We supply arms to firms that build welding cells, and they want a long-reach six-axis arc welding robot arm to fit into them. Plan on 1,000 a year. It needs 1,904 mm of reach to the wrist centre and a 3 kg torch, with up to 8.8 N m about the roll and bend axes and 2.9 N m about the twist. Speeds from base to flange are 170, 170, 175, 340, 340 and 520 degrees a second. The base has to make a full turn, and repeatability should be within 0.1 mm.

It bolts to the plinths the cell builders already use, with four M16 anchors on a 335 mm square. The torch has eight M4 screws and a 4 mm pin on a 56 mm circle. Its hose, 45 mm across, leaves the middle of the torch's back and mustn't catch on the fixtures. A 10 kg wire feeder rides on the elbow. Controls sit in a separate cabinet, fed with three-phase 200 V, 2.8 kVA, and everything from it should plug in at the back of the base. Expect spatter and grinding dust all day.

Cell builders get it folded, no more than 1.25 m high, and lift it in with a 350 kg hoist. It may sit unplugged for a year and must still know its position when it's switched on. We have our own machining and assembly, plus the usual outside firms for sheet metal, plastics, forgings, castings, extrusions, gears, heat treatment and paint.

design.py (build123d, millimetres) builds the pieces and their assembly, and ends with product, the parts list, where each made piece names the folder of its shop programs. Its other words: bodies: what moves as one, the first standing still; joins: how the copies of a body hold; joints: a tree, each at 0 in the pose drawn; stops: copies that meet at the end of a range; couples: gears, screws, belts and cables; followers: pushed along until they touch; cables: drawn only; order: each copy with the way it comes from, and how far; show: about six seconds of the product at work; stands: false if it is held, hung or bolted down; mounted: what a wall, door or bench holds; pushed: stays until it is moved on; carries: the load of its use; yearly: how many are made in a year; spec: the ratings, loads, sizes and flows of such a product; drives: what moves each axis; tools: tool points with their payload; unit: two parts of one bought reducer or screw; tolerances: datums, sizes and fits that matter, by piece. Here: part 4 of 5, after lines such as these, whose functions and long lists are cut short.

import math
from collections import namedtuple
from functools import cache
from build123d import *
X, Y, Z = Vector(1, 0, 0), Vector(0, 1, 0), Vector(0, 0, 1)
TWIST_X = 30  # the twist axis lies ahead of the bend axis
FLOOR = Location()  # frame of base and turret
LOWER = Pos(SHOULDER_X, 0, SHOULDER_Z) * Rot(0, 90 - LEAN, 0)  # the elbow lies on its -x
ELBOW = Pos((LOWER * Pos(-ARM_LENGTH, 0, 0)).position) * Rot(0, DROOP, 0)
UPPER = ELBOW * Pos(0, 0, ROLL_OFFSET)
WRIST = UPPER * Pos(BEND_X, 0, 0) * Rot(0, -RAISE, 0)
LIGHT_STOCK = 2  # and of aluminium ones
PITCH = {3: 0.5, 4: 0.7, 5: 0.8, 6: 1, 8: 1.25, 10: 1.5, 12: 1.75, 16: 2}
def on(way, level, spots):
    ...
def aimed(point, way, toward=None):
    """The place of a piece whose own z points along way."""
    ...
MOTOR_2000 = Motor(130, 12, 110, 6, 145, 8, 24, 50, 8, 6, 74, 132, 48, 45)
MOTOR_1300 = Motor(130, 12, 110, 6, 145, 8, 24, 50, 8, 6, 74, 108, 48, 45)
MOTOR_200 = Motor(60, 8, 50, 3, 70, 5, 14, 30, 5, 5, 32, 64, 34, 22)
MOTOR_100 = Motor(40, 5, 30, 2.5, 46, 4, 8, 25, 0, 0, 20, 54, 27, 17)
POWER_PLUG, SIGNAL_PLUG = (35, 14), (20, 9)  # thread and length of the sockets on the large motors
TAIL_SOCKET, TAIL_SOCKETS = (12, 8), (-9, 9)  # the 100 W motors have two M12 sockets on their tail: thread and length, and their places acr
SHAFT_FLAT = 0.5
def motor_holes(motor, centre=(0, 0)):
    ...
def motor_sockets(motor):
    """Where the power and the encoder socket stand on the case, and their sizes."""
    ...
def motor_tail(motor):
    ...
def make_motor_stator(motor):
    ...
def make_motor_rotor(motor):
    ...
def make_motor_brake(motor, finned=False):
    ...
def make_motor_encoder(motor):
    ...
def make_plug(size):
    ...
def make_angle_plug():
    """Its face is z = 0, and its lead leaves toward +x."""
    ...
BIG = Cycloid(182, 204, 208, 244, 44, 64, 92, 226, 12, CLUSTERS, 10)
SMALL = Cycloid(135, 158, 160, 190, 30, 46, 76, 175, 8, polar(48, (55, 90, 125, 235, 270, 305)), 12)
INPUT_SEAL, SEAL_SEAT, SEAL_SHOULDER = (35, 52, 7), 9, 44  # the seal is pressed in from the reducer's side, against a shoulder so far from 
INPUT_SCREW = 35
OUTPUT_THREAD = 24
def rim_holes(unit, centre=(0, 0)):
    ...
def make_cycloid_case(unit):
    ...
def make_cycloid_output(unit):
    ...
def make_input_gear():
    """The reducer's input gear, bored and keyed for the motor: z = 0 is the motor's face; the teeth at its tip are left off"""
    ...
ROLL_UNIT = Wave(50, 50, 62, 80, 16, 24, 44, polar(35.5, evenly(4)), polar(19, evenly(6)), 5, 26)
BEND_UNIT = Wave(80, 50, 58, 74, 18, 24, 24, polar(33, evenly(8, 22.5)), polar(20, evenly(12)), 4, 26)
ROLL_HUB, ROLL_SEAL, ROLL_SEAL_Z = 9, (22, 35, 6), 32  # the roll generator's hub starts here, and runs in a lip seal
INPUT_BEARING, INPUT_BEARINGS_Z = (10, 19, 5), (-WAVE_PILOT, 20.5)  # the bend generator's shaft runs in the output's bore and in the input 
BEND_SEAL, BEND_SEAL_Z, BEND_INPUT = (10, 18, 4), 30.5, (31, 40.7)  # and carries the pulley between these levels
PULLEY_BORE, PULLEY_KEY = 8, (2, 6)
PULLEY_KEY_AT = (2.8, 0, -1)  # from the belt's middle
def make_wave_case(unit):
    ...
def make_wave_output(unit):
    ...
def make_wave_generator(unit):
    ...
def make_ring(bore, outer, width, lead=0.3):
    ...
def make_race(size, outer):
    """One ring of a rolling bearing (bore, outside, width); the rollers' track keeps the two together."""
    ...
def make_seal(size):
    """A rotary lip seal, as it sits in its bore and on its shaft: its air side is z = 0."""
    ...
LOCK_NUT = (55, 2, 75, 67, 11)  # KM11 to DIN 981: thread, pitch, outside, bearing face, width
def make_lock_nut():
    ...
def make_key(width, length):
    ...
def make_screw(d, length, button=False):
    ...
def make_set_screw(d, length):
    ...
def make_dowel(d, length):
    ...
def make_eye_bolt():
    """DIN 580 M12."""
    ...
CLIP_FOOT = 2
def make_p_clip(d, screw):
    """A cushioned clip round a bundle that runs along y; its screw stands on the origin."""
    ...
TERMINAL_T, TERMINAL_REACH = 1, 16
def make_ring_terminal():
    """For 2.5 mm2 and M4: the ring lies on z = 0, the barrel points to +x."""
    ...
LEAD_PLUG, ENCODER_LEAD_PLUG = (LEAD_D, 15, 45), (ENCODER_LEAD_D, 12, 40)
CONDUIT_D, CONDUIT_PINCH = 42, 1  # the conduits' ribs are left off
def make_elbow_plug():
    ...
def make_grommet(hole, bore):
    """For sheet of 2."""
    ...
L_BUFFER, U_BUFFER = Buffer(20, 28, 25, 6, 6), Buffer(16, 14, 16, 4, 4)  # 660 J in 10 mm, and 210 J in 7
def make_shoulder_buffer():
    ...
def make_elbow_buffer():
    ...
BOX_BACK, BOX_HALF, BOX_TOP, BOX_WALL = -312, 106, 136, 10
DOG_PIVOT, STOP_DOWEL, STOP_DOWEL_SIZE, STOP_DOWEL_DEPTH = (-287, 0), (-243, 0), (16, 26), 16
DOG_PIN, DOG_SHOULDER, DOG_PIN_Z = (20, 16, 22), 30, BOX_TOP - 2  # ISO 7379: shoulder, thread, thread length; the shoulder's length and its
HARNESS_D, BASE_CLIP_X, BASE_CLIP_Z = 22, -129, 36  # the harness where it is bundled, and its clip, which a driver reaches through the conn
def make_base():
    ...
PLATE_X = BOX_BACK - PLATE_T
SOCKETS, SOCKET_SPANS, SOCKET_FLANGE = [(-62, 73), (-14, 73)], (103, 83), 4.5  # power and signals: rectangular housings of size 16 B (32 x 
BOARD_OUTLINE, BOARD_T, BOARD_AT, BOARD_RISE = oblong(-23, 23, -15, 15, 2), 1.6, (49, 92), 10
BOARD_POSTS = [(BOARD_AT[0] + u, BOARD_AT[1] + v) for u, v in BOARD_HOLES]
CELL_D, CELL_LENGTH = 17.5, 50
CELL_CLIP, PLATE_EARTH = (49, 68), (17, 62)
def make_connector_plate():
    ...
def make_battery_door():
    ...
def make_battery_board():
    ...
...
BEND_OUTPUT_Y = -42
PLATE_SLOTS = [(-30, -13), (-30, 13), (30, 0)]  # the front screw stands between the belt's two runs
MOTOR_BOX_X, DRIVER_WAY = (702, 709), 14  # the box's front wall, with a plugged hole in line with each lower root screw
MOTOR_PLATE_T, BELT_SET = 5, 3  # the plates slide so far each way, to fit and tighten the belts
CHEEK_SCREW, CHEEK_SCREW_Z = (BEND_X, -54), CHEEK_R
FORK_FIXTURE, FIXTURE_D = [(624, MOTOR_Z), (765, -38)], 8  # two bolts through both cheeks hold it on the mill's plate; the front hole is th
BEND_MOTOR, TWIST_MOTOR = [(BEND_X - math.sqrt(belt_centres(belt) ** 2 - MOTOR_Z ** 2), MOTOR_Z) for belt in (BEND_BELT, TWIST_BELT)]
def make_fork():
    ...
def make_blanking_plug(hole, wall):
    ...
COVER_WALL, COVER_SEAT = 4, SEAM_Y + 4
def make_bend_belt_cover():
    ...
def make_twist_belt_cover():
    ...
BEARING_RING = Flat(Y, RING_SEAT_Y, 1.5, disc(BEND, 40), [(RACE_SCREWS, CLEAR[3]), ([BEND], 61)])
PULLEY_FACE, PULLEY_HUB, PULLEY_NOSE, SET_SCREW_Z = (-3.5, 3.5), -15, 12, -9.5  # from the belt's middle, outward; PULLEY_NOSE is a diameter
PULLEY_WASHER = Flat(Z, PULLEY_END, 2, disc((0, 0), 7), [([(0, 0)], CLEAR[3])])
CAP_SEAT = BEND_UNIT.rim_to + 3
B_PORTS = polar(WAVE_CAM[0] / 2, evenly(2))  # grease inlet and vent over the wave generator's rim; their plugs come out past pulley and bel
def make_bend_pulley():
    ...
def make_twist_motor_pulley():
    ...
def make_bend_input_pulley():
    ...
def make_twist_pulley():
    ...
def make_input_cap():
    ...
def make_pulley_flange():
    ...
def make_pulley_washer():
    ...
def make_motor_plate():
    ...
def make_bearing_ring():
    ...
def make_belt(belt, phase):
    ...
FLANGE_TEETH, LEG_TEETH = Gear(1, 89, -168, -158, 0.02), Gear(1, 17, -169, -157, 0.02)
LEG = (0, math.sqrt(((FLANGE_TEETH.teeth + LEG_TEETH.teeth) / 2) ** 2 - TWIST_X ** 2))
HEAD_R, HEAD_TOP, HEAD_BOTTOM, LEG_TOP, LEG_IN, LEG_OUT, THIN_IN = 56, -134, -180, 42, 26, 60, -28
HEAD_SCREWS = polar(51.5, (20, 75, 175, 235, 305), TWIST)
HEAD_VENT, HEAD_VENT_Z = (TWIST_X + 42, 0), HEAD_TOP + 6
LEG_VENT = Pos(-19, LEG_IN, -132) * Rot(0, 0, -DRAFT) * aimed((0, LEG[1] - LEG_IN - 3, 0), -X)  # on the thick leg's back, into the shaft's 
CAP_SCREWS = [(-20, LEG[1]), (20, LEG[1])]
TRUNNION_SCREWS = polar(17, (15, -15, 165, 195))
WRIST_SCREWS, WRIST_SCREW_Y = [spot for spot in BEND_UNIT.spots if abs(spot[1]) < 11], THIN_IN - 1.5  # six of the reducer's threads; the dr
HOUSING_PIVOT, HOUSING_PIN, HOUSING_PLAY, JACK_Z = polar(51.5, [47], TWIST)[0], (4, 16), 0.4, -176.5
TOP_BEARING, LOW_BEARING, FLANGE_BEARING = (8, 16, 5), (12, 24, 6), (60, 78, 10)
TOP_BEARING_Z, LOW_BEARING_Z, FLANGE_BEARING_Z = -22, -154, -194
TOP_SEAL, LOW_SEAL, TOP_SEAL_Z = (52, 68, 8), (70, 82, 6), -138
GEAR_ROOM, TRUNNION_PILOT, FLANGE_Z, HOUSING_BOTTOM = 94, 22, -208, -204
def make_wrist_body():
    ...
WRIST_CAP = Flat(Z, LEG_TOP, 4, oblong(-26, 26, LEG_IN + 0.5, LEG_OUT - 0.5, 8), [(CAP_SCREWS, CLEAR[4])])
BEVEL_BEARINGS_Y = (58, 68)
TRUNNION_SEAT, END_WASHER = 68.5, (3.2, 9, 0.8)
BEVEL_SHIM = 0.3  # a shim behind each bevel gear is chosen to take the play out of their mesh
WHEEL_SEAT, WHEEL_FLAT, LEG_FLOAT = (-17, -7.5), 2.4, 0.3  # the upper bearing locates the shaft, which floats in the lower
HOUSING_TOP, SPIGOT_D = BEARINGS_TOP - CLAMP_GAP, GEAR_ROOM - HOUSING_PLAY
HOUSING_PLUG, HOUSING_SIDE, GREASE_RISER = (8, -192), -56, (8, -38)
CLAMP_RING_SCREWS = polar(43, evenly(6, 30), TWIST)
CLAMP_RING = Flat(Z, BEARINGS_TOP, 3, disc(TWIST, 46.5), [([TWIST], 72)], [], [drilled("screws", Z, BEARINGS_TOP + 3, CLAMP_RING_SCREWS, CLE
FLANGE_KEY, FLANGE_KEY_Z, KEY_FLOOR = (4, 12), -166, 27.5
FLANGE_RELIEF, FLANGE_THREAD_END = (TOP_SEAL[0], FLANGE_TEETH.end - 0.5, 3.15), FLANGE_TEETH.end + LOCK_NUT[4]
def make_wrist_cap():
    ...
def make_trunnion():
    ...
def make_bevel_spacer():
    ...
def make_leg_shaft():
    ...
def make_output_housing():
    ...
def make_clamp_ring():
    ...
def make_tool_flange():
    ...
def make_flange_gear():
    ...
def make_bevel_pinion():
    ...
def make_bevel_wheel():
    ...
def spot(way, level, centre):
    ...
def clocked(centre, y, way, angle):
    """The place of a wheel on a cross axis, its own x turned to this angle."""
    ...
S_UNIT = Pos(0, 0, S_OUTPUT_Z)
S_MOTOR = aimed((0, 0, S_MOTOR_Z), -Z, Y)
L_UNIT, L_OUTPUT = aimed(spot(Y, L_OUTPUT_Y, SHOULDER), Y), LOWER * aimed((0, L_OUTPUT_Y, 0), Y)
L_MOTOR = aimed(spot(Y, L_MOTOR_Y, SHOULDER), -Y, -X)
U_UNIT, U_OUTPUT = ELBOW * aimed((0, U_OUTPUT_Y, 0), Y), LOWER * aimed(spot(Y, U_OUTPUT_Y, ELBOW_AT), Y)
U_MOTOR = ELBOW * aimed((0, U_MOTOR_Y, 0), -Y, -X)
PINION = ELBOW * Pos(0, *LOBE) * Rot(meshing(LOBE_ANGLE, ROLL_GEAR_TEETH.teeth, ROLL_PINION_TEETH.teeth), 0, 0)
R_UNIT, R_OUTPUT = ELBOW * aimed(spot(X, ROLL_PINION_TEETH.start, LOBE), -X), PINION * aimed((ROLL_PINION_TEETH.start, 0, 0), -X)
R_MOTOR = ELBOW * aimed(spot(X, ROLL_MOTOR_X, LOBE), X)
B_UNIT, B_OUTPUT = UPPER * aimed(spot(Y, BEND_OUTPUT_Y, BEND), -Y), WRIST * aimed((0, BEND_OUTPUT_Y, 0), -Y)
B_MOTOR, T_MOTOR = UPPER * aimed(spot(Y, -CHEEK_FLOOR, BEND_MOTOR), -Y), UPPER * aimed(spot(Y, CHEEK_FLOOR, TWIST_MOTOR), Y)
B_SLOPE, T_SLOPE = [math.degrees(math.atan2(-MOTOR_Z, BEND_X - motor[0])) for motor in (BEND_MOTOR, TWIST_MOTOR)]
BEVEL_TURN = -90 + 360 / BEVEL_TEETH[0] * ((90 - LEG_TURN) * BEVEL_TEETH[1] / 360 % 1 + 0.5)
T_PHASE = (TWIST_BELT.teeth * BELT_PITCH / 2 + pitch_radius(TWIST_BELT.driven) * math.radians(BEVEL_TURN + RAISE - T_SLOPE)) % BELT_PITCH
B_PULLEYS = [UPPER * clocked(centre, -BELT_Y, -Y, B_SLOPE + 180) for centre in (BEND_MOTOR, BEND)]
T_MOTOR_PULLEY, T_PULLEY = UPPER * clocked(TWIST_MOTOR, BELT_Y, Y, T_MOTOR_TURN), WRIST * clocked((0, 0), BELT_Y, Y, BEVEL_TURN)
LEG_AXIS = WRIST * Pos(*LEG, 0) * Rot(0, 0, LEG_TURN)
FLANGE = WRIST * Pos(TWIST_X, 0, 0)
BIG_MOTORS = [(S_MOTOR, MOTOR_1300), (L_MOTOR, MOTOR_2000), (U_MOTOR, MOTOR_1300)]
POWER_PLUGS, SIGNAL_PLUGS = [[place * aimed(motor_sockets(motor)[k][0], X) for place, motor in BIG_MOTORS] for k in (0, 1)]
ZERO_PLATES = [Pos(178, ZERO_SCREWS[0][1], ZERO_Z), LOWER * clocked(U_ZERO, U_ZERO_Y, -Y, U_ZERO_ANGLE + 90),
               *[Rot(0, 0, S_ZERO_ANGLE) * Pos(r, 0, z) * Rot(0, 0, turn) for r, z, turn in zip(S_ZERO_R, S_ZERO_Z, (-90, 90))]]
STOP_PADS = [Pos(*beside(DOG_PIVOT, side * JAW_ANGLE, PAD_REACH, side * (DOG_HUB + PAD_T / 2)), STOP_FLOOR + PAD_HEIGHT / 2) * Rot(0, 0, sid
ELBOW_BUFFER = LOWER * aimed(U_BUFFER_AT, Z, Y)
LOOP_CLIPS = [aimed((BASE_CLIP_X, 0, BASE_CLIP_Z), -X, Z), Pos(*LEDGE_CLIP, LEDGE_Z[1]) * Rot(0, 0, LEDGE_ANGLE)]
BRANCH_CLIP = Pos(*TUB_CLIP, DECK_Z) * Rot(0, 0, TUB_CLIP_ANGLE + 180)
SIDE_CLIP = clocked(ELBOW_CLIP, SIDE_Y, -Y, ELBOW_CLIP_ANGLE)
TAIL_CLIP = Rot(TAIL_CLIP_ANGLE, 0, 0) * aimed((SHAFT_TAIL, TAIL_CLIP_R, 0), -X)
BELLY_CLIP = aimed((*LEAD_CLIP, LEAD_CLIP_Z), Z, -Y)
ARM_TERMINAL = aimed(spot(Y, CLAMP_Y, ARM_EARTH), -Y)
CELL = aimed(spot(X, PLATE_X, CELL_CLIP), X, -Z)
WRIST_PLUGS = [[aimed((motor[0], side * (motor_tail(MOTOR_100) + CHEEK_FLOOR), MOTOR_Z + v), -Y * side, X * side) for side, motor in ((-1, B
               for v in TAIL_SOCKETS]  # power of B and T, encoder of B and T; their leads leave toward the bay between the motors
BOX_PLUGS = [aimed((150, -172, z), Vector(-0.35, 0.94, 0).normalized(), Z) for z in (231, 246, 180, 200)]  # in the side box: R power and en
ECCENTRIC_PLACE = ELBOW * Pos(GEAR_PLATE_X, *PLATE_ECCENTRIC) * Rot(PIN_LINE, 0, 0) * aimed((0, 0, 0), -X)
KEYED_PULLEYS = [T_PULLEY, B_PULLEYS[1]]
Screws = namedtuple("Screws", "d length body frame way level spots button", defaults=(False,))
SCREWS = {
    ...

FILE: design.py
    "Arm earth screw": Screws(4, 10, "lower arm", LOWER, -Y, CLAMP_Y - TERMINAL_T, [ARM_EARTH]),
    "Arm cover screw": Screws(6, 12, "lower arm", LOWER, -Y, ARM_COVER.level, ARM_COVER_SCREWS),
    "Elbow buffer screw": Screws(4, 12, "lower arm", ELBOW_BUFFER, Z, U_BUFFER.floor, [(0, 0)]),
    "U reducer screw": Screws(8, 35, "elbow", ELBOW, -Y, U_OUTPUT_Y + SMALL.rim_from, rim_holes(SMALL)),
    "U motor screw": Screws(8, 25, "elbow", U_MOTOR, -Z, -MOTOR_1300.flange, motor_holes(MOTOR_1300)),
    "U input screw": Screws(6, INPUT_SCREW, "U rotor", U_MOTOR, Z, MOTOR_1300.reach + INPUT_SCREW - 12, [(0, 0)]),
    "U grease vent": Screws(6, 12, "elbow", ELBOW, Y, U_MOTOR_Y, [U_VENT]),
    "R grease vent": Screws(12, 16, "elbow", ELBOW, X, R_VENT_X, [LOBE]),
    "Transport lug screw": Screws(10, 20, "elbow", ELBOW, -Y, LUG_Y, [LUG]),
    "R grease plug": Screws(8, 10, "elbow", ELBOW, Z, CASE_PLUG_Z, [CASE_PLUG]),
    "Side cover screw": Screws(5, 20, "elbow", ELBOW, -Y, SIDE_SEAT, SIDE_SCREWS),
    "Side clip screw": Screws(5, 12, "elbow", ELBOW, -Y, SIDE_Y - CLIP_FOOT, [ELBOW_CLIP]),
    "Barrel pad screw": Screws(4, 6, "elbow", ELBOW * BARREL_PAD, Z, 0, BARREL_PAD_SCREWS),
    "Elbow front screw": Screws(6, 8, "elbow", ELBOW, X, FRONT_SCREW_X, [FRONT_SCREW]),
    "User socket screw": Screws(3, 8, "elbow", ELBOW, -X, USER_X - 3, USER_SCREWS),
    "Gear plate screw": Screws(5, 20, "elbow", ELBOW, -X, GEAR_PLATE.level, GEAR_PLATE_SCREWS),
    "R reducer screw": Screws(4, 16, "elbow", R_UNIT, Z, ROLL_UNIT.rim_to, ROLL_UNIT.rim_spots),
    "R motor screw": Screws(5, 16, "elbow", R_MOTOR, -Z, -MOTOR_200.flange, motor_holes(MOTOR_200)),
    "R input screw": Screws(5, 16, "R rotor", R_UNIT, -Z, ROLL_HUB, [(0, 0)]),
    "Roll pinion screw": Screws(5, 16, "R pinion", PINION, X, PINION_WEB_X, ROLL_UNIT.spots),
    "Retainer screw": Screws(5, 16, "elbow", UPPER, X, RETAINER_SEAT, RETAINER_SCREWS),
    "Back cover screw": Screws(4, 10, "elbow", ELBOW, -X, BACK_COVER.level, BACK_SCREWS),
    "Roll gear screw": Screws(6, 20, "upper arm", UPPER, -X, GEAR_WEB_X, GEAR_SCREWS),
    "Tube screw": Screws(6, 70, "upper arm", UPPER, -X, GEAR_WEB_X, TUBE_SCREWS),
    "Tail clip screw": Screws(3, 8, "upper arm", UPPER * TAIL_CLIP, Z, CLIP_FOOT, [(0, 0)]),
    "Lead clip screw": Screws(4, 8, "upper arm", UPPER, Z, LEAD_CLIP_Z + CLIP_FOOT, [LEAD_CLIP]),
    "Tube lid screw": Screws(4, 8, "upper arm", UPPER, Z, TUBE_TOP + TUBE_LID.thickness, LID_SCREWS, True),
    "Fork screw": Screws(6, 60, "upper arm", UPPER, X, ROOT_X, FORK_SCREWS),
    "Lower fork screw": Screws(6, 30, "upper arm", UPPER, X, ROOT_WALL, FORK_LOW_SCREWS),
    "Cheek screw": Screws(4, 6, "upper arm", UPPER, Z, CHEEK_SCREW_Z, [CHEEK_SCREW]),
    "Bend cover screw": Screws(4, 10, "upper arm", UPPER, -Y, -COVER_SEAT, COVER_SCREWS),
    "Twist cover screw": Screws(4, 10, "upper arm", UPPER, Y, COVER_SEAT, COVER_SCREWS),
    "B motor screw": Screws(4, 10, "upper arm", B_MOTOR, -Z, -MOTOR_100.flange, motor_holes(MOTOR_100)),
    "T motor screw": Screws(4, 10, "upper arm", T_MOTOR, -Z, -MOTOR_100.flange, motor_holes(MOTOR_100)),
    "B plate screw": Screws(4, 12, "upper arm", B_MOTOR, Z, MOTOR_PLATE_T, PLATE_SLOTS),
    "T plate screw": Screws(4, 12, "upper arm", T_MOTOR, Z, MOTOR_PLATE_T, PLATE_SLOTS),
    "B reducer screw": Screws(4, 16, "upper arm", B_UNIT, Z, CAP_SEAT, BEND_UNIT.rim_spots),
    "B grease plug": Screws(3, 6, "upper arm", B_UNIT, Z, CAP_SEAT, B_PORTS),
    "Bearing ring screw": Screws(3, 6, "upper arm", UPPER, Y, BEARING_RING.level + BEARING_RING.thickness, RACE_SCREWS, True),
    "B output screw": Screws(4, 20, "wrist", WRIST, Y, WRIST_SCREW_Y, WRIST_SCREWS),
    "Clamp ring screw": Screws(3, 8, "wrist", WRIST, Z, CLAMP_RING.level + CLAMP_RING.thickness, CLAMP_RING_SCREWS, True),
    "Trunnion screw": Screws(4, 16, "wrist", WRIST, Y, TRUNNION_SEAT, TRUNNION_SCREWS),
    "Wrist cap screw": Screws(4, 10, "wrist", WRIST, Z, LEG_TOP + WRIST_CAP.thickness, CAP_SCREWS, True),
    "Output housing screw": Screws(4, 25, "wrist", WRIST, -Z, HOUSING_BOTTOM + 8, HEAD_SCREWS),
    "T grease plug": Screws(6, 6, "wrist", WRIST, -Y, HOUSING_SIDE, [HOUSING_PLUG], True),
    "T grease vent": Screws(6, 6, "wrist", WRIST, Z, HEAD_VENT_Z, [HEAD_VENT], True),
    "Leg vent": Screws(4, 8, "wrist", WRIST * LEG_VENT, Z, 0, [(0, 0)], True),
    "Bevel wheel screw": Screws(3, 6, "leg shaft", LEG_AXIS, Z, WHEEL_SEAT[1] + 0.5 + END_WASHER[2], [(0, 0)]),
    "Twist pulley screw": Screws(3, 8, "T input", T_PULLEY, Z, PULLEY_WASHER.level + PULLEY_WASHER.thickness, [(0, 0)], True),
    "Bend pulley screw": Screws(3, 8, "B input", B_PULLEYS[1], Z, PULLEY_WASHER.level + PULLEY_WASHER.thickness, [(0, 0)], True),
}


def screws(name):
    s = SCREWS[name]
    return [s.frame * aimed(point, s.way) * make_screw(s.d, s.length, s.button) for point in on(s.way, s.level, s.spots)]


def each(places, piece):
    return [place * piece for place in places]


if __name__ == "__main__":
    assembly = Compound(children=[
        FLOOR * make_base(),  # Base-1
        FLOOR * make_connector_plate(),  # Connector plate-1
        aimed(spot(X, PLATE_X, SOCKETS[0]), -X) * make_socket(SOCKET_SPANS[0]),  # Power socket-1
        aimed(spot(X, PLATE_X, SOCKETS[1]), -X) * make_socket(SOCKET_SPANS[1]),  # Cable socket-1
        FLOOR * make_battery_door(),  # Battery door-1
        *each([aimed(point, X) for point in on(X, PLATE_X, BOARD_POSTS)], make_board_post()),  # Board post
        aimed(spot(X, PLATE_X + BOARD_RISE, BOARD_AT), X) * make_battery_board(),  # Battery board-1
        CELL * make_p_clip(CELL_D, 4),  # Battery clip-1
        CELL * aimed((CELL_D / 2 + 7, 0, CELL_D / 2 + 1.5), Y) * make_battery(),  # Battery-1
        *each([aimed(spot(X, BOX_BACK, PLATE_EARTH), X, -Z), LOWER * ARM_TERMINAL], make_ring_terminal()),  # Earth terminal
        *each(LOOP_CLIPS, make_p_clip(HARNESS_D, 6)),  # Harness clip
        BRANCH_CLIP * make_p_clip(BRANCH_D, 6),  # Branch clip-1
        DOME_CLIP * make_p_clip(CONDUIT_D, 6),  # Dome clip-1
        ELBOW * SIDE_CLIP * make_p_clip(CONDUIT_D, 5),  # Side clip-1
        UPPER * TAIL_CLIP * make_p_clip(LEAD_BUNDLE, 3),  # Tail clip-1
        UPPER * BELLY_CLIP * make_p_clip(LEAD_BUNDLE, 4),  # Lead clip-1
        *each([UPPER * place for place in WRIST_PLUGS[0]], make_angle_plug()),  # Wrist power plug
        *each([UPPER * place for place in WRIST_PLUGS[1]], make_angle_plug()),  # Wrist encoder plug
        ELBOW * BOX_PLUGS[0] * make_ring(*LEAD_PLUG, 1),  # Lead plug-1
        ELBOW * BOX_PLUGS[1] * make_ring(*ENCODER_LEAD_PLUG, 1),  # Encoder lead plug-1
        ELBOW * BOX_PLUGS[3] * make_ring(*ENCODER_LEAD_PLUG, 1),  # Second encoder lead plug-1
        ELBOW * BOX_PLUGS[2] * make_elbow_plug(),  # Elbow lead plug-1
        FLOOR * make_stop_housing(),  # Stop housing-1
        FLOOR * make_stop_lid(),  # Stop lid-1
        Pos(*DOG_PIVOT, STOP_FLOOR) * make_ring(*DOG_WASHER, 0),  # Dog washer-1
        Pos(*DOG_PIVOT, STOP_FLOOR + DOG_WASHER[2] + 0.05) * make_stop_dog(),  # Stop dog-1
        Pos(*DOG_PIVOT, DOG_PIN_Z) * make_dog_pin(),  # Dog pin-1
        Pos(*STOP_DOWEL, BOX_TOP - STOP_DOWEL_DEPTH) * make_dowel(*STOP_DOWEL_SIZE),  # Stop dowel-1
        *each(STOP_PADS, make_stop_pad()),  # Stop pad
        FLOOR * make_turret(),  # Turret-1
        FLOOR * make_loop_guard(),  # Loop guard-1
        *each([seat * Pos(0, 0, GUARD_T) for seat in GUARD_SEATS], make_screw(6, 10, True)),  # Loop guard screw
        *each(BUFFERS, make_shoulder_buffer()),  # Shoulder buffer
        FLOOR * make_tub_cover(),  # Tub cover-1
        Pos(*TUB_PLUG, TUB_BACK_Z + TUB_COVER.thickness) * make_blanking_plug(TUB_PLUG_D, TUB_COVER.thickness),  # Tub plug-1
        Pos(0, 0, S_MOTOR_Z) * make_motor_base(),  # Motor base-1
        *each([L_MOTOR, U_MOTOR], make_seal_carrier()),  # Seal carrier
        *each([S_UNIT, L_UNIT], make_cycloid_case(BIG)),  # Main reducer case
        *each([S_UNIT, L_OUTPUT], make_cycloid_output(BIG)),  # Main reducer output
        *each([S_MOTOR, L_MOTOR], make_input_gear()),  # Main reducer input gear
        *each([place * Pos(0, 0, SEAL_SEAT) for place, _ in BIG_MOTORS], make_seal(INPUT_SEAL)),  # Input seal
        *each([S_MOTOR, U_MOTOR], make_motor_stator(MOTOR_1300)),  # Main motor stator
        *each([S_MOTOR, U_MOTOR], make_motor_rotor(MOTOR_1300)),  # Main motor rotor
        *each([S_MOTOR, U_MOTOR], make_motor_brake(MOTOR_1300)),  # Main motor brake
        *each([S_MOTOR, U_MOTOR], make_motor_encoder(MOTOR_1300)),  # Main motor encoder
        L_MOTOR * make_motor_stator(MOTOR_2000),  # Shoulder motor stator-1
        L_MOTOR * make_motor_rotor(MOTOR_2000),  # Shoulder motor rotor-1
        L_MOTOR * make_motor_brake(MOTOR_2000, finned=True),  # Shoulder motor brake-1
        L_MOTOR * make_motor_encoder(MOTOR_2000),  # Shoulder motor encoder-1
        *each(POWER_PLUGS, make_plug(POWER_PLUG)),  # Power plug
        *each(SIGNAL_PLUGS, make_plug(SIGNAL_PLUG)),  # Encoder plug
        FLOOR * make_cable_dome(),  # Cable dome-1
        *each([Pos(*eye, level) * Rot(0, 0, way) for eye, level, way in EYES], make_eye_bolt()),  # Lifting eye
        *each(ZERO_PLATES, make_zero_plate()),  # Zero plate
        LOWER * make_lower_arm(),  # Lower arm-1
        LOWER * make_arm_cover(),  # Arm cover-1
        ELBOW_BUFFER * make_elbow_buffer(),  # Elbow buffer-1
        *each([LOWER * aimed(point, -Y, Z) for point in on(Y, CLAMP_Y, CLAMPS)], make_conduit_clamp()),  # Conduit clamp
        ELBOW * make_elbow_housing(),  # Elbow housing-1
        U_UNIT * make_cycloid_case(SMALL),  # Elbow reducer case-1
        U_OUTPUT * make_cycloid_output(SMALL),  # Elbow reducer output-1
        U_MOTOR * make_input_gear(),  # Elbow reducer input gear-1
        ELBOW * make_side_cover(),  # Side cover-1
        ELBOW * aimed(spot(X, USER_X, USER_SOCKET), -X) * make_user_socket(),  # User socket-1
        ELBOW * aimed(spot(X, CASE_BACK, LEAD_HOLE), -X) * make_grommet(GROMMET_HOLE, GROMMET_HOLE - 7),  # Grommet-1
        ELBOW * aimed(spot(X, CASE_BACK, ROLL), -X) * make_grommet(HOSE_WAY, LINER[0] - 2 * LINER[1]),  # Hose grommet-1
        ELBOW * make_gear_plate(),  # Gear plate-1
        ELBOW * aimed(spot(X, GEAR_PLATE_X - 8, PLATE_PIVOT), X) * make_dowel(6, 16),  # Gear plate pin-1
        ECCENTRIC_PLACE * make_eccentric_pin(),  # Eccentric pin-1
        ELBOW * make_back_cover(),  # Back cover-1
        R_UNIT * make_wave_case(ROLL_UNIT),  # Roll reducer case-1
        R_OUTPUT * make_wave_output(ROLL_UNIT),  # Roll reducer output-1
        R_UNIT * make_wave_generator(ROLL_UNIT),  # Roll reducer wave generator-1
        R_UNIT * aimed((0, 0, ROLL_SEAL_Z), -Z) * make_seal(ROLL_SEAL),  # Roll input seal-1
        R_MOTOR * make_motor_stator(MOTOR_200),  # Roll motor stator-1
        R_MOTOR * make_motor_rotor(MOTOR_200),  # Roll motor rotor-1
        R_MOTOR * make_motor_brake(MOTOR_200),  # Roll motor brake-1
        R_MOTOR * make_motor_encoder(MOTOR_200),  # Roll motor encoder-1
        PINION * make_roll_pinion(),  # Roll pinion-1
        UPPER * make_roll_gear(),  # Roll gear-1
        UPPER * make_roll_shaft(),  # Roll shaft-1
        UPPER * aimed((ROLL_BEARING_X, 0, 0), X) * make_race(ROLL_BEARING, True),  # Roll bearing outer ring-1
        UPPER * aimed((ROLL_BEARING_X, 0, 0), X) * make_race(ROLL_BEARING, False),  # Roll bearing inner ring-1
        UPPER * make_roll_retainer(),  # Roll retainer-1
        UPPER * aimed((211.5, 0, 0), -X) * make_seal(FRONT_SEAL),  # Front roll seal-1
        UPPER * aimed((GEAR_PLATE.level, 0, 0), X) * make_seal(BACK_SEAL),  # Back roll seal-1
        UPPER * make_tube(),  # Tube-1
        UPPER * make_tube_lid(),  # Tube lid-1
        UPPER * make_hose_liner(),  # Hose liner-1
        UPPER * Pos(*LINER_BOSS, LINER[0] / 2 + 10) * make_set_screw(5, 10),  # Liner set screw-1
        *each([UPPER * aimed(point, X) for point in on(X, FORK_X - 8, FORK_PINS)], make_dowel(6, 16)),  # Fork pin
        UPPER * make_fork(),  # Fork-1
        *each([UPPER * aimed(point, X) for point in on(X, MOTOR_BOX_X[1], FORK_LOW_SCREWS)], make_blanking_plug(DRIVER_WAY, MOTOR_BOX_X[1] - MOTOR_BOX_X[0])),  # Blanking plug
        *each([UPPER * aimed(on(Y, side * (CHEEK_FLOOR + LIGHT_STOCK), FORK_FIXTURE)[1], Y * side) for side in (-1, 1)], make_blanking_plug(FIXTURE_D, CHEEK_FLOOR + LIGHT_STOCK - CHEEK_IN)),  # Cheek plug
        UPPER * make_bend_belt_cover(),  # Bend belt cover-1
        UPPER * make_twist_belt_cover(),  # Twist belt cover-1
        *each([B_MOTOR, T_MOTOR], make_motor_plate()),  # Motor plate
        *each([B_MOTOR, T_MOTOR], make_motor_stator(MOTOR_100)),  # Wrist motor stator
        *each([place * Pos(0, 0, CHEEK_FLOOR - BELT_Y) for place in (B_PULLEYS[0], T_MOTOR_PULLEY)], make_motor_rotor(MOTOR_100)),  # Wrist motor rotor
        *each([B_MOTOR, T_MOTOR], make_motor_brake(MOTOR_100)),  # Wrist motor brake
        *each([B_MOTOR, T_MOTOR], make_motor_encoder(MOTOR_100)),  # Wrist motor encoder
        B_PULLEYS[0] * make_bend_pulley(),  # Bend pulley-1
        B_PULLEYS[1] * make_bend_input_pulley(),  # Bend input pulley-1
        T_MOTOR_PULLEY * make_twist_motor_pulley(),  # Twist motor pulley-1
        *each([B_PULLEYS[0], T_MOTOR_PULLEY], make_pulley_flange()),  # Pulley flange
        *each([place * aimed((MOTOR_100.shaft / 2 - SHAFT_FLAT + 4, 0, SET_SCREW_Z), X) for place in (B_PULLEYS[0], T_MOTOR_PULLEY)], make_set_screw(3, 4)),  # Pulley set screw
        UPPER * clocked(BEND_MOTOR, -BELT_Y, -Y, B_SLOPE) * make_belt(BEND_BELT, 0),  # Bend belt-1

        UPPER * clocked(TWIST_MOTOR, BELT_Y, -Y, T_SLOPE) * make_belt(TWIST_BELT, T_PHASE),  # Twist belt-1
        B_UNIT * make_wave_case(BEND_UNIT),  # Bend reducer case-1
        B_OUTPUT * make_wave_output(BEND_UNIT),  # Bend reducer output-1
        B_PULLEYS[1] * Pos(0, 0, -BELT_Y - BEND_OUTPUT_Y) * make_wave_generator(BEND_UNIT),  # Bend reducer wave generator-1
        B_UNIT * make_input_cap(),  # Input cap-1
        *each(INPUT_BEARINGS := [B_UNIT * Pos(0, 0, z) for z in INPUT_BEARINGS_Z], make_race(INPUT_BEARING, True)),  # Input bearing outer ring
        *each(INPUT_BEARINGS, make_race(INPUT_BEARING, False)),  # Input bearing inner ring
        B_UNIT * aimed((0, 0, BEND_SEAL_Z), -Z) * make_seal(BEND_SEAL),  # Bend input seal-1
        WRIST * aimed((0, TWIST_BEARING_Y, 0), Y) * make_race(TWIST_BEARING, True),  # Trunnion bearing outer ring-1
        WRIST * aimed((0, TWIST_BEARING_Y, 0), Y) * make_race(TWIST_BEARING, False),  # Trunnion bearing inner ring-1
        UPPER * make_bearing_ring(),  # Bearing ring-1
        WRIST * make_wrist_body(),  # Wrist body-1
        WRIST * make_wrist_cap(),  # Wrist cap-1
        WRIST * make_trunnion(),  # Trunnion-1
        *each(SMALL_BEARINGS := [*(WRIST * aimed((0, y, 0), Y) for y in BEVEL_BEARINGS_Y), LEG_AXIS * Pos(0, 0, TOP_BEARING_Z)], make_race(TOP_BEARING, True)),  # Small bearing outer ring
        *each(SMALL_BEARINGS, make_race(TOP_BEARING, False)),  # Small bearing inner ring
        WRIST * make_bevel_spacer(),  # Bevel spacer-1
        WRIST * clocked((0, 0), LEG[1], -Y, BEVEL_TURN) * make_bevel_pinion(),  # Bevel pinion-1
        WRIST * aimed((0, BEVEL_BEARINGS_Y[0], 0), -Y) * make_ring(8.05, 12, BEVEL_SHIM, 0),  # Pinion shim-1
        LEG_AXIS * Pos(0, 0, WHEEL_SEAT[0]) * make_ring(6.05, 12, BEVEL_SHIM, 0),  # Wheel shim-1
        *each([place * aimed(PULLEY_KEY_AT, X, Z) for place in KEYED_PULLEYS], make_key(*PULLEY_KEY)),  # Pulley key
        T_PULLEY * make_twist_pulley(),  # Twist pulley-1
        *each(KEYED_PULLEYS, make_pulley_washer()),  # Pulley washer
        LEG_AXIS * Pos(0, 0, WHEEL_SEAT[1] + 0.5) * make_ring(*END_WASHER, 0.1),  # End washer-1
        LEG_AXIS * make_bevel_wheel(),  # Bevel wheel-1
        LEG_AXIS * make_leg_shaft(),  # Leg shaft-1
        LEG_AXIS * Pos(0, 0, LOW_BEARING_Z) * make_race(LOW_BEARING, True),  # Leg bearing outer ring-1
        LEG_AXIS * Pos(0, 0, LOW_BEARING_Z) * make_race(LOW_BEARING, False),  # Leg bearing inner ring-1
        WRIST * make_output_housing(),  # Output housing-1
        *each(FLANGE_BEARINGS := [FLANGE * Pos(0, 0, FLANGE_BEARING_Z + k * FLANGE_BEARING[2]) for k in (0, 1)], make_race(FLANGE_BEARING, True)),  # Flange bearing outer ring
        *each(FLANGE_BEARINGS, make_race(FLANGE_BEARING, False)),  # Flange bearing inner ring
        WRIST * make_clamp_ring(),  # Clamp ring-1
        WRIST * Pos(*HOUSING_PIVOT, HEAD_BOTTOM - HOUSING_PIN[1] / 2) * make_dowel(*HOUSING_PIN),  # Housing pin-1
        WRIST * aimed((TWIST_X + SPIGOT_D / 2 + 8, 0, JACK_Z), X) * make_set_screw(4, 8),  # Jack screw-1
        FLANGE * make_tool_flange(),  # Tool flange-1
        FLANGE * aimed((KEY_FLOOR, 0, FLANGE_KEY_Z), X, Z) * make_key(*FLANGE_KEY),  # Flange key-1
        FLANGE * make_flange_gear(),  # Flange gear-1
        FLANGE * Pos(0, 0, FLANGE_TEETH.end) * make_lock_nut(),  # Flange nut-1
        FLANGE * Pos(0, 0, TOP_SEAL_Z) * Rot(180, 0, 0) * make_seal(TOP_SEAL),  # Upper flange seal-1
        FLANGE * Pos(0, 0, HOUSING_BOTTOM + 0.2) * make_seal(LOW_SEAL),  # Lower flange seal-1
        *screws("Connector plate screw"),  # Connector plate screw
        *screws("Socket screw"),  # Socket screw
        *screws("Battery door screw"),  # Battery door screw
        *screws("Board post screw"),  # Board post screw
        *screws("Board screw"),  # Board screw
        *screws("Battery clip screw"),  # Battery clip screw
        *screws("Plate earth screw"),  # Plate earth screw
        *screws("Base clip screw"),  # Base clip screw
        *screws("S drain plug"),  # S drain plug
        *screws("Earth screw"),  # Earth screw
        *screws("Stop housing screw"),  # Stop housing screw
        *screws("Stop lid screw"),  # Stop lid screw
        *screws("Base zero screw"),  # Base zero screw
        *screws("S output screw"),  # S output screw
        *screws("S reducer screw"),  # S reducer screw
        *screws("Motor base screw"),  # Motor base screw
        *screws("S motor screw"),  # S motor screw
        *screws("S input screw"),  # S input screw
        *screws("S grease plug"),  # S grease plug
        *screws("Turret clip screw"),  # Turret clip screw
        *screws("Loop clip screw"),  # Loop clip screw
        *screws("Dome clip screw"),  # Dome clip screw
        *screws("S zero screw"),  # S zero screw
        *screws("Rim pad screw"),  # Rim pad screw
        *screws("Rim screw"),  # Rim screw
        *screws("Tub cover screw"),  # Tub cover screw
        *screws("Back buffer screw"),  # Back buffer screw
        *screws("Front buffer screw"),  # Front buffer screw
        *screws("Dome screw"),  # Dome screw
        *screws("L zero screw"),  # L zero screw
        *screws("Zero block screw"),  # Zero block screw
        *screws("L reducer screw"),  # L reducer screw
        *screws("L motor screw"),  # L motor screw
        *screws("L input screw"),  # L input screw
        *screws("L grease vent"),  # L grease vent
        *screws("L output screw"),  # L output screw
        *screws("U output screw"),  # U output screw
        *screws("L grease plug"),  # L grease plug
        *screws("U grease plug"),  # U grease plug
        *screws("U zero screw"),  # U zero screw
        *screws("Conduit clamp screw"),  # Conduit clamp screw
        *screws("Arm earth screw"),  # Arm earth screw
        *screws("Arm cover screw"),  # Arm cover screw
        *screws("Elbow buffer screw"),  # Elbow buffer screw
        *screws("U reducer screw"),  # U reducer screw
        *screws("U motor screw"),  # U motor screw
        *screws("U input screw"),  # U input screw
        *screws("U grease vent"),  # U grease vent
        *screws("R grease vent"),  # R grease vent
        *screws("Transport lug screw"),  # Transport lug screw
        *screws("R grease plug"),  # R grease plug
        *screws("Side cover screw"),  # Side cover screw
        *screws("Side clip screw"),  # Side clip screw
        *screws("Barrel pad screw"),  # Barrel pad screw
        *screws("Elbow front screw"),  # Elbow front screw
        *screws("User socket screw"),  # User socket screw
        *screws("Gear plate screw"),  # Gear plate screw
        *screws("R reducer screw"),  # R reducer screw
        *screws("R motor screw"),  # R motor screw
        *screws("R input screw"),  # R input screw
        *screws("Roll pinion screw"),  # Roll pinion screw
        *screws("Retainer screw"),  # Retainer screw
        *screws("Back cover screw"),  # Back cover screw
        *screws("Roll gear screw"),  # Roll gear screw
        *screws("Tube screw"),  # Tube screw
        *screws("Tail clip screw"),  # Tail clip screw
        *screws("Lead clip screw"),  # Lead clip screw
        *screws("Tube lid screw"),  # Tube lid screw
        *screws("Fork screw"),  # Fork screw
        *screws("Lower fork screw"),  # Lower fork screw
        *screws("Cheek screw"),  # Cheek screw
        *screws("Bend cover screw"),  # Bend cover screw
        *screws("Twist cover screw"),  # Twist cover screw
        *screws("B motor screw"),  # B motor screw
        *screws("T motor screw"),  # T motor screw
        *screws("B plate screw"),  # B plate screw
        *screws("T plate screw"),  # T plate screw
        *screws("B reducer screw"),  # B reducer screw
        *screws("B grease plug"),  # B grease plug
        *screws("Bearing ring screw"),  # Bearing ring screw
        *screws("B output screw"),  # B output screw
        *screws("Clamp ring screw"),  # Clamp ring screw
        *screws("Trunnion screw"),  # Trunnion screw
        *screws("Wrist cap screw"),  # Wrist cap screw
        *screws("Output housing screw"),  # Output housing screw
        *screws("T grease plug"),  # T grease plug
        *screws("T grease vent"),  # T grease vent
        *screws("Leg vent"),  # Leg vent
        *screws("Bevel wheel screw"),  # Bevel wheel screw
        *screws("Twist pulley screw"),  # Twist pulley screw
        *screws("Bend pulley screw"),  # Bend pulley screw
    ])


# ================================================================ the product
BLUE = "#2452d6 paint"


def made(folder, material, finish=BLUE, **more):
    return {"folder": folder, "material": material, "finish": finish, **more}


def bought(name, material, finish, grams, **more):
    return {"bought": name, "material": material, "finish": finish, "grams": grams, **more}


def thread(d, start, end, pitch=None, male=False):
    return {"male": male, "d": d, "pitch": pitch or PITCH[d], "from": list(start), "to": list(end)}


def motor_pieces(name, label, motor, grams):
    stator, encoder = [[thread(d, seat, seat + X * length, 1.5, True)] if motor.frame > 80 else [] for seat, (d, length) in motor_sockets(motor)]
    end = [thread(motor.end_screw, (0, 0, motor.reach), (0, 0, motor.reach - 2.5 * motor.end_screw))] if motor.key else []
    encoder += [thread(TAIL_SOCKET[0], (0, v, motor_tail(motor)), (0, v, motor_tail(motor) - TAIL_SOCKET[1]), 1, True) for v in TAIL_SOCKETS if motor == MOTOR_100]
    return {f"{name} stator": bought(label, "steel", "#26272a paint", round(0.55 * grams), threads=stator), f"{name} rotor": bought(label, "steel", "bright steel", round(0.24 * grams), threads=end),
            f"{name} brake": bought(label, "steel", "#3a3b3f paint", round(0.16 * grams)), f"{name} encoder": bought(label, "aluminium", "black plastic", round(0.05 * grams), threads=encoder)}


def cycloid_pieces(name, label, unit, grams):
    return {f"{name} case": bought(label, "steel", BLUE, round(0.42 * grams)), f"{name} input gear": bought(label, "steel", "bright steel", 260),
            f"{name} output": bought(label, "steel", "grey steel", round(0.56 * grams), threads=[thread(unit.screw, (*s, 0), (*s, OUTPUT_THREAD)) for s in unit.spots])}


def wave_pieces(name, label, unit, grams):
    housed = unit.length > unit.rim_to
    return {f"{name} case": bought(label, "steel", "grey steel", round(0.5 * grams), threads=[thread(5, (*s, unit.length), (*s, unit.length - 12)) for s in motor_holes(MOTOR_200) if housed]),
            f"{name} output": bought(label, "steel", "bright steel", round(0.3 * grams), threads=[thread(unit.screw, (*s, 0), (*s, 2 * unit.screw)) for s in unit.spots]),
            f"{name} wave generator": bought(label, "steel", "bright steel", round(0.2 * grams), threads=[thread(3, (0, 0, BEND_INPUT[1]), (0, 0, BEND_INPUT[1] - 8))] * (not housed))}


def bearing_pieces(name, label, grams):
    return {f"{name} {ring} ring": bought(label, "bearing steel", "ground steel", round(share * grams, 1)) for ring, share in (("outer", 0.57), ("inner", 0.43))}


def seal(size, grams):
    return bought("rotary shaft seal {} x {} x {}, nbr".format(*size), "rubber", "black rubber", grams)


def p_clip(d, grams):
    return bought(f"cushioned P-clip {d:g}", "steel", "zinc steel", grams)


def lead_plug(kind):
    return bought(f"in-line connector on a motor's lead, mated pair, keyed and latched, {kind}", "polyamide PA66", "black plastic", 8)


def angle_plug(kind):
    return bought(f"circular connector plug M12, angled, {kind}", "polyamide PA66", "black plastic", 14, threads=[thread(TAIL_SOCKET[0], (0, 0, 0), (0, 0, TAIL_SOCKET[1]), 1)])


PAINTED = ("Rim", "Zero block", "Tub cover", "Elbow front", "Cheek screw", "Leg vent", "Barrel pad", "S drain", "L output", "U output", "L reducer", "U reducer", "Dome", "Stop lid", "Stop housing", "L grease", "U grease", "R grease", "T grease", "Transport", "Side cover", "User socket", "Retainer", "Back cover", "Tube lid", "Fork", "Bend cover", "Twist cover", "Wrist cap")
LOCKED = ("S input", "L input", "U input", "R input", "Roll pinion", "Roll gear", "Retainer", "B output", "Trunnion", "Bevel wheel", "Twist pulley", "Bend pulley", "Clamp ring", "B plate", "T plate", "Gear plate", "Output housing",
          "Base zero", "S zero", "L zero", "U zero", "Loop clip", "Back buffer", "Front buffer", "Elbow buffer")  # these turn, hold a setting, seal a thread or clamp too little to keep their preload
PIECES = {
    "Base": made("base", "cast iron"),
    "Connector plate": made("connector_plate", "mild steel S235", "zinc steel"),
    "Battery door": made("battery_door", "mild steel S235", "zinc steel"),
    "Battery board": made("battery_board", "FR4", "green plastic"),
    "Stop housing": made("stop_housing", "ductile iron"),
    "Stop lid": made("stop_lid", "steel DC01"),
    "Stop dog": made("stop_dog", "alloy steel 42CrMo4", "blackened steel"),
    "Stop pad": made("stop_pad", "aluminium 1050-H14", "aluminium"),
    "Turret": made("turret", "cast iron"),
    "Loop guard": made("loop_guard", "steel DC01", "zinc steel"),
    "Shoulder buffer": made("shoulder_buffer", "aluminium 1050-H14"),
    "Motor base": made("motor_base", "aluminium 6061-T6", "aluminium"),
    "Cable dome": made("cable_dome", "aluminium A356"),
    "Zero plate": made("zero_plate", "stainless steel 304", "stainless steel"),
    "Lower arm": made("lower_arm", "ductile iron"),
    "Arm cover": made("arm_cover", "steel DC01"),
    "Conduit clamp": made("conduit_clamp", "steel DC01", "zinc steel"),
    "Elbow housing": made("elbow_housing", "aluminium A356"),
    "Side cover": made("side_cover", "aluminium A356"),
    "Gear plate": made("gear_plate", "aluminium 6061-T6", "aluminium"),
    "Eccentric pin": made("eccentric_pin", "alloy steel 42CrMo4", "steel"),
    "Back cover": made("back_cover", "steel DC01"),
    "Roll pinion": made("roll_pinion", "alloy steel 42CrMo4", "steel"),
    "Roll gear": made("roll_gear", "alloy steel 42CrMo4", "steel"),
    "Roll shaft": made("roll_shaft", "alloy steel 42CrMo4", "blackened steel"),
    "Roll retainer": made("roll_retainer", "aluminium 6061-T6"),
    "Tube": made("tube", "aluminium A356"),
    "Tube lid": made("tube_lid", "aluminium 5052-H32"),
    "Hose liner": made("hose_liner", "aluminium 6063-T6", "aluminium"),
    "Fork": made("fork", "aluminium A356"),
    "Bend belt cover": made("bend_belt_cover", "aluminium A356"),
    "Twist belt cover": made("twist_belt_cover", "aluminium A356"),
    "Motor plate": made("motor_plate", "mild steel S235", "zinc steel"),
    "Bend pulley": made("bend_pulley", "aluminium 6061-T6", "aluminium", set=True),
    "Twist motor pulley": made("twist_motor_pulley", "aluminium 6061-T6", "aluminium", set=True),
    "Bend input pulley": made("bend_input_pulley", "aluminium 6061-T6", "aluminium"),
    "Twist pulley": made("twist_pulley", "aluminium 6061-T6", "aluminium"),
    "Pulley flange": made("pulley_flange", "aluminium 5052-H32", "aluminium"),
    "Pulley washer": made("pulley_washer", "steel DC01", "zinc steel"),
    "Bearing ring": made("bearing_ring", "steel DC01", "zinc steel"),
    "Input cap": made("input_cap", "aluminium 6061-T6", "aluminium"),
    "Wrist body": made("wrist_body", "aluminium A356"),
    "Wrist cap": made("wrist_cap", "aluminium 5052-H32"),
    "Trunnion": made("trunnion", "steel C45", "blackened steel"),
    "Bevel spacer": made("bevel_spacer", "free-cutting steel 11SMnPb30", "steel"),
    "Leg shaft": made("leg_shaft", "alloy steel 42CrMo4", "steel"),
    "Output housing": made("output_housing", "aluminium 6061-T6"),
    "Clamp ring": made("clamp_ring", "mild steel S235", "steel"),
    "Tool flange": made("tool_flange", "alloy steel 42CrMo4", "steel", threads=[thread(LOCK_NUT[0], (0, 0, sum(FLANGE_RELIEF[1:])), (0, 0, FLANGE_THREAD_END), LOCK_NUT[1], True)]),
    "Flange gear": made("flange_gear", "alloy steel 42CrMo4", "steel"),
    "Tub cover": made("tub_cover", "steel DC01"),
    "Elbow buffer": made("elbow_buffer", "aluminium 1050-H14"),
    "Seal carrier": made("seal_carrier", "aluminium 6061-T6", "aluminium"),
    **motor_pieces("Main motor", "AC servo motor 200 V 1.3 kW, 8.3 N m, 4000 rpm, with brake 12 N m and absolute encoder", MOTOR_1300, 9600),
    **motor_pieces("Shoulder motor", "AC servo motor 200 V 2 kW, 12.7 N m, 4000 rpm, with brake 20 N m and absolute encoder", MOTOR_2000, 12000),
    **motor_pieces("Roll motor", "AC servo motor 200 V 200 W, 0.64 N m, 5000 rpm, with brake 0.7 N m and absolute encoder", MOTOR_200, 1500),
    **motor_pieces("Wrist motor", "AC servo motor 200 V 100 W, 0.32 N m, 5000 rpm, with brake 0.35 N m and absolute encoder", MOTOR_100, 700),
    **cycloid_pieces("Main reducer", "cycloidal reducer, 244 across, 121 to 1, 1078 N m, with angular contact bearings, lip seal and O-rings", BIG, 17400),
    **cycloid_pieces("Elbow reducer", "cycloidal reducer, 190 across, 121 to 1, 412 N m, with angular contact bearings, lip seal and O-rings", SMALL, 9300),
    **wave_pieces("Roll reducer", "strain wave reducer, unit 17, 50 to 1, 26 N m, with crossed roller bearing", ROLL_UNIT, 700),
    **wave_pieces("Bend reducer", "strain wave reducer, flat unit 17, 80 to 1, 22 N m, with crossed roller bearing", BEND_UNIT, 450),
    **bearing_pieces("Roll bearing", "crossed roller bearing RB11015, 110 x 145 x 15, split outer ring, 24 kN", 750),
    **bearing_pieces("Trunnion bearing", "deep groove ball bearing 6810-2RS, 50 x 65 x 7, 6.4 kN", 52),
    **bearing_pieces("Flange bearing", "angular contact ball bearing 7812, 60 x 78 x 10, 11.5 kN, one of a matched back-to-back pair", 105),
    **bearing_pieces("Small bearing", "ball bearing 688-2RS, 8 x 16 x 5", 4),
    **bearing_pieces("Leg bearing", "ball bearing 6901, 12 x 24 x 6", 11),
    **bearing_pieces("Input bearing", "ball bearing 6800-2RS, 10 x 19 x 5", 5),
    "Bevel pinion": bought("bevel gear pair module 0.8, case-hardened and lapped: pinion shaft, 15 teeth", "steel", "bright steel", 15, threads=[thread(3, (0, 0, LEG[1] - BELT_Y - 3.7), (0, 0, LEG[1] - BELT_Y + 4.3))]),
    "Bevel wheel": bought("bevel gear pair module 0.8, case-hardened and lapped: wheel, 30 teeth", "steel", "bright steel", 13),
    "Bend belt": bought("timing belt S4.5M, 4.5 mm pitch, 6 wide, endless, 711 long, 158 teeth", "rubber", "black rubber", 12, flexible=True),
    "Twist belt": bought("timing belt S4.5M, 4.5 mm pitch, 6 wide, endless, 932 long, 207 teeth", "rubber", "black rubber", 16, flexible=True),
    "Input seal": seal(INPUT_SEAL, 16), "Front roll seal": seal(FRONT_SEAL, 30), "Back roll seal": seal(BACK_SEAL, 60), "Upper flange seal": seal(TOP_SEAL, 14), "Lower flange seal": seal(LOW_SEAL, 16),
    "Roll input seal": seal(ROLL_SEAL, 6), "Bend input seal": seal(BEND_SEAL, 1.5),
    "Power socket": bought("rectangular connector size 16 B, bulkhead housing with locking lever, keyed, modular insert with earth: 12 contacts 690 V 40 A and 17 contacts 250 V 10 A", "aluminium", "#9a9c9e paint", 260),
    "Cable socket": bought("rectangular connector size 10 B, bulkhead housing with locking lever, keyed, 42 contacts and earth, 250 V 10 A", "aluminium", "#9a9c9e paint", 170),
    "User socket": bought("circular connector 17 pins, square flange, with dust cap", "aluminium", "#6b6d70 paint", 60),
    "Power plug": bought("circular connector plug, keyed, motor power and brake, 6 pins, 500 V 46 A", "aluminium", "#3a3b3f paint", 110, threads=[thread(POWER_PLUG[0], (0, 0, 0), (0, 0, POWER_PLUG[1]), 1.5)]),
    "Encoder plug": bought("circular connector plug, keyed, encoder, 10 pins", "aluminium", "#3a3b3f paint", 35, threads=[thread(SIGNAL_PLUG[0], (0, 0, 0), (0, 0, SIGNAL_PLUG[1]), 1.5)]),
    "Battery": bought("lithium cell ER17505, 3.6 V, with lead and plug, for the encoders' memory", "steel", "#d8d2c0 plastic", 26),
    "Battery clip": bought("cushioned P-clip 17", "steel", "zinc steel", 10),
    "Earth terminal": bought("crimp ring terminal DIN 46234, 2.5 mm2, M4", "copper", "zinc steel", 1),
    "Harness clip": p_clip(HARNESS_D, 14), "Branch clip": p_clip(BRANCH_D, 16), "Dome clip": p_clip(CONDUIT_D, 25), "Side clip": p_clip(CONDUIT_D, 25), "Tail clip": p_clip(LEAD_BUNDLE, 7), "Lead clip": p_clip(LEAD_BUNDLE, 8),
    "Tub plug": bought(f"rubber blanking plug for a hole of {TUB_PLUG_D}, nbr", "rubber", BLUE, 4),
    "Blanking plug": bought(f"rubber blanking plug for a hole of {DRIVER_WAY}, nbr", "rubber", "black rubber", 2),
    "Cheek plug": bought(f"rubber blanking plug for a hole of {FIXTURE_D}, nbr", "rubber", "black rubber", 1),
    # No two plugs that lie side by side fit each other
    "Wrist power plug": angle_plug("coding M, 5 pins and earth, 630 V 8 A"), "Wrist encoder plug": angle_plug("coding A, 8 pins, 30 V 2 A"), "Lead plug": lead_plug("power, coding A, 6 pins, 250 V 6 A"),
    "Encoder lead plug": lead_plug("signal, coding C, 8 pins, 30 V 2 A"), "Second encoder lead plug": lead_plug("signal, coding D, 8 pins, 30 V 2 A"),
    "Elbow lead plug": bought("rectangular in-line connector, mated pair, keyed and latched, 6 pins, 600 V 30 A", "polyamide PA66", "black plastic", 30),
    "Board post": bought("hexagon standoff M3 x 10, tapped through", "brass", "brass", 2, threads=[thread(3, (0, 0, 0), (0, 0, BOARD_RISE))]),
    "Grommet": bought(f"split rubber grommet {GROMMET_HOLE - 7} for a hole of {GROMMET_HOLE} in sheet of 2", "rubber", "black rubber", 5),
    "Hose grommet": bought(f"rubber grommet {LINER[0] - 2 * LINER[1]} for a hole of {HOSE_WAY} in sheet of 2", "rubber", "black rubber", 7),
    "Lifting eye": bought("eye bolt DIN580 M12, 340 kg", "forged steel C15E", BLUE, 163, threads=[thread(12, (0, 0, -20.5), (0, 0, 0), male=True)]),
    "Dog pin": bought("shoulder screw ISO 7379 20 x 30, M16", "steel", "black steel", 180, threads=[thread(DOG_PIN[1], (0, 0, -DOG_PIN[2]), (0, 0, 0), male=True)]),
    "Dog washer": bought("shim ring DIN 988 20 x 28 x 1", "steel", "steel", 2.4),
    "Gear plate pin": {"bought": "ISO2338 6x16"}, "Fork pin": {"bought": "ISO2338 6x16"}, "Pulley set screw": {"bought": "ISO4026 M3x4, thread lock"},
    "Stop dowel": {"bought": "ISO2338 {}x{}".format(*STOP_DOWEL_SIZE)}, "Housing pin": {"bought": "ISO2338 {}x{}".format(*HOUSING_PIN)},
    "Liner set screw": {"bought": "ISO4026 M5x10, thread lock"}, "Jack screw": {"bought": "ISO4026 M4x8, thread lock"}, "Loop guard screw": {"bought": "ISO7380 M6x10, thread lock", "finish": "zinc steel"},
    "End washer": bought("large washer ISO 7093 M3", "steel", "zinc steel", 0.4),
    "Pulley key": bought("parallel key DIN 6885 A 2 x 2 x 6", "steel", "steel", 0.2),
    "Flange key": bought("parallel key DIN 6885 A 4 x 4 x 12", "steel", "steel", 1.4),
    "Pinion shim": bought(f"shim ring 8 x 12 x {BEVEL_SHIM}", "steel", "steel", 0.15), "Wheel shim": bought(f"shim ring DIN 988 6 x 12 x {BEVEL_SHIM}", "steel", "steel", 0.2),
    "Flange nut": bought("lock nut DIN 981 KM11, M55 x 2, thread lock", "steel", "steel", 160, threads=[thread(LOCK_NUT[0], (0, 0, 0), (0, 0, LOCK_NUT[4]), LOCK_NUT[1])]),
    # Screws into a grease room get thread sealant, and the faces round it liquid gasket; neither is drawn
    **{name: {"bought": f"{'ISO7380' if s.button else 'ISO4762'} M{s.d}x{s.length}" + ", thread lock" * name.startswith(LOCKED), "finish": BLUE if name.startswith(PAINTED) else "zinc steel"} for name, s in SCREWS.items()},
}


def copies(name, count=None):
    return [f"{name}-{k + 1}" for k in range(count or len(SCREWS[name].spots))]


def motor_case(name, k):
    return [f"{name} {part}-{k}" for part in ("stator", "brake", "encoder")]


def rings(name, k=1):
    return [f"{name} outer ring-{k}", f"{name} inner ring-{k}"]


BOX_PLUG_COPIES = ["Lead plug-1", "Encoder lead plug-1", "Elbow lead plug-1", "Second encoder lead plug-1"]
BODIES = {
    "base": ["Base-1", "Main reducer output-1"],
    "stop dog": ["Stop dog-1"],
    "turret": ["Turret-1", "Motor base-1", "Main reducer case-1", "Main reducer case-2", "Input seal-1", "Input seal-2", "Seal carrier-1", *motor_case("Main motor", 1), *motor_case("Shoulder motor", 1), *copies("Power plug", 2), *copies("Encoder plug", 2),
               "Cable dome-1", *copies("Lifting eye", len(EYES)), "Zero plate-1", "Zero plate-4", "Branch clip-1", "Tub cover-1", "Tub plug-1", "Harness clip-2", "Dome clip-1", "Loop guard-1", *copies("Loop guard screw", len(GUARD_SEATS)), *copies("Shoulder buffer", 2)],
    "S rotor": ["Main motor rotor-1", "Main reducer input gear-1"],
    "L rotor": ["Shoulder motor rotor-1", "Main reducer input gear-2"],
    "lower arm": ["Lower arm-1", "Main reducer output-2", "Elbow reducer output-1", "Arm cover-1", *copies("Conduit clamp", 2), "Zero plate-2", "Earth terminal-2", "Elbow buffer-1"],
    "elbow": ["Elbow housing-1", "Elbow reducer case-1", "Input seal-3", "Seal carrier-2", *motor_case("Main motor", 2), "Power plug-3", "Encoder plug-3", "Side cover-1", "User socket-1", "Grommet-1", "Hose grommet-1", "Gear plate-1", "Gear plate pin-1", "Eccentric pin-1", "Back cover-1",
              "Roll reducer case-1", *motor_case("Roll motor", 1), "Roll bearing outer ring-1", "Roll retainer-1", "Front roll seal-1", "Back roll seal-1", "Roll input seal-1", "Side clip-1", *BOX_PLUG_COPIES],
    "U rotor": ["Main motor rotor-2", "Elbow reducer input gear-1"],
    "R rotor": ["Roll motor rotor-1", "Roll reducer wave generator-1"],
    "R pinion": ["Roll pinion-1", "Roll reducer output-1"],
    "upper arm": ["Tube-1", "Roll gear-1", "Roll shaft-1", "Roll bearing inner ring-1", "Tube lid-1", *copies("Fork pin", 2), "Fork-1", "Bend belt cover-1", "Twist belt cover-1", *copies("Motor plate", 2), *motor_case("Wrist motor", 1), *motor_case("Wrist motor", 2),
                  "Bend belt-1", "Twist belt-1", "Bend reducer case-1", "Trunnion bearing outer ring-1", "Bearing ring-1", "Input cap-1", "Input bearing outer ring-2", "Bend input seal-1", *copies("Blanking plug", 2), *copies("Cheek plug", 2),
                  "Hose liner-1", "Liner set screw-1", "Tail clip-1", "Lead clip-1", *copies("Wrist power plug", 2), *copies("Wrist encoder plug", 2)],
    "B rotor": ["Wrist motor rotor-1", "Bend pulley-1", "Pulley flange-1", "Pulley set screw-1"],
    "B input": ["Bend reducer wave generator-1", *copies("Input bearing inner ring", 2), "Bend input pulley-1", "Pulley key-2", "Pulley washer-2"],
    "T rotor": ["Wrist motor rotor-2", "Twist motor pulley-1", "Pulley flange-2", "Pulley set screw-2"],
    "wrist": ["Wrist body-1", "Bend reducer output-1", "Trunnion bearing inner ring-1", "Wrist cap-1", "Trunnion-1", *copies("Small bearing outer ring", 3), "Leg bearing outer ring-1", "Output housing-1", *copies("Flange bearing outer ring", 2),
              "Clamp ring-1", "Housing pin-1", "Jack screw-1", "Input bearing outer ring-1", "Upper flange seal-1", "Lower flange seal-1"],
    "T input": ["Bevel pinion-1", *copies("Small bearing inner ring", 2), "Pinion shim-1", "Bevel spacer-1", "Pulley key-1", "Twist pulley-1", "Pulley washer-1"],
    "leg shaft": ["Leg shaft-1", "Bevel wheel-1", "Small bearing inner ring-3", "Leg bearing inner ring-1", "Wheel shim-1", "End washer-1"],
    "flange": ["Tool flange-1", *copies("Flange bearing inner ring", 2), "Flange key-1", "Flange gear-1", "Flange nut-1"],
}
BODIES = {body: members + [copy for name, s in SCREWS.items() if s.body == body for copy in copies(name)] for body, members in BODIES.items()}


def point(frame, at=(0, 0, 0)):
    return [round(v, 4) for v in (frame * Pos(at)).position]


def heading(frame, way):
    return [round(v, 7) for v in (frame * Pos(way)).position - frame.position]


def hinge(name, carrier, moves, frame, way, span=None):
    return {"name": name, "type": "hinge", "on": carrier, "moves": moves, "at": point(frame), "axis": heading(frame, way), **({"range": span} if span else {})}


def put(names, frame=FLOOR, way=None, travel=0):
    """A step of the assembly: these copies come from this way of this frame."""
    return {"put": [names] if isinstance(names, str) else names, **({"from": heading(frame, way), "travel": travel} if way else {})}


def steer(name, frame, *moves):
    return {"put": [name], "path": [heading(frame, move) for move in moves]}


def drive_in(name, travel=None):
    s = SCREWS[name]
    return put(copies(name), s.frame, s.way, travel or s.length + 2)


def group(name, *steps):
    return {"group": name, "steps": list(steps)}


def whole_motor(name, k):
    return [*motor_case(name, k), f"{name} rotor-{k}"]


def whole_reducer(name, k, *more):
    return [f"{name} {part}-{k}" for part in ("case", "output", *more)]


def geared_motor(letter, frame, motor, gear):
    """The input gear is screwed to its motor on the bench; the two then enter the seal from its air side."""
    return [group(f"{letter} motor", put(motor), put(gear, frame, Z, 50), drive_in(f"{letter} input screw")), put(f"@{letter} motor", frame, -Z, 140), drive_in(f"{letter} motor screw")]
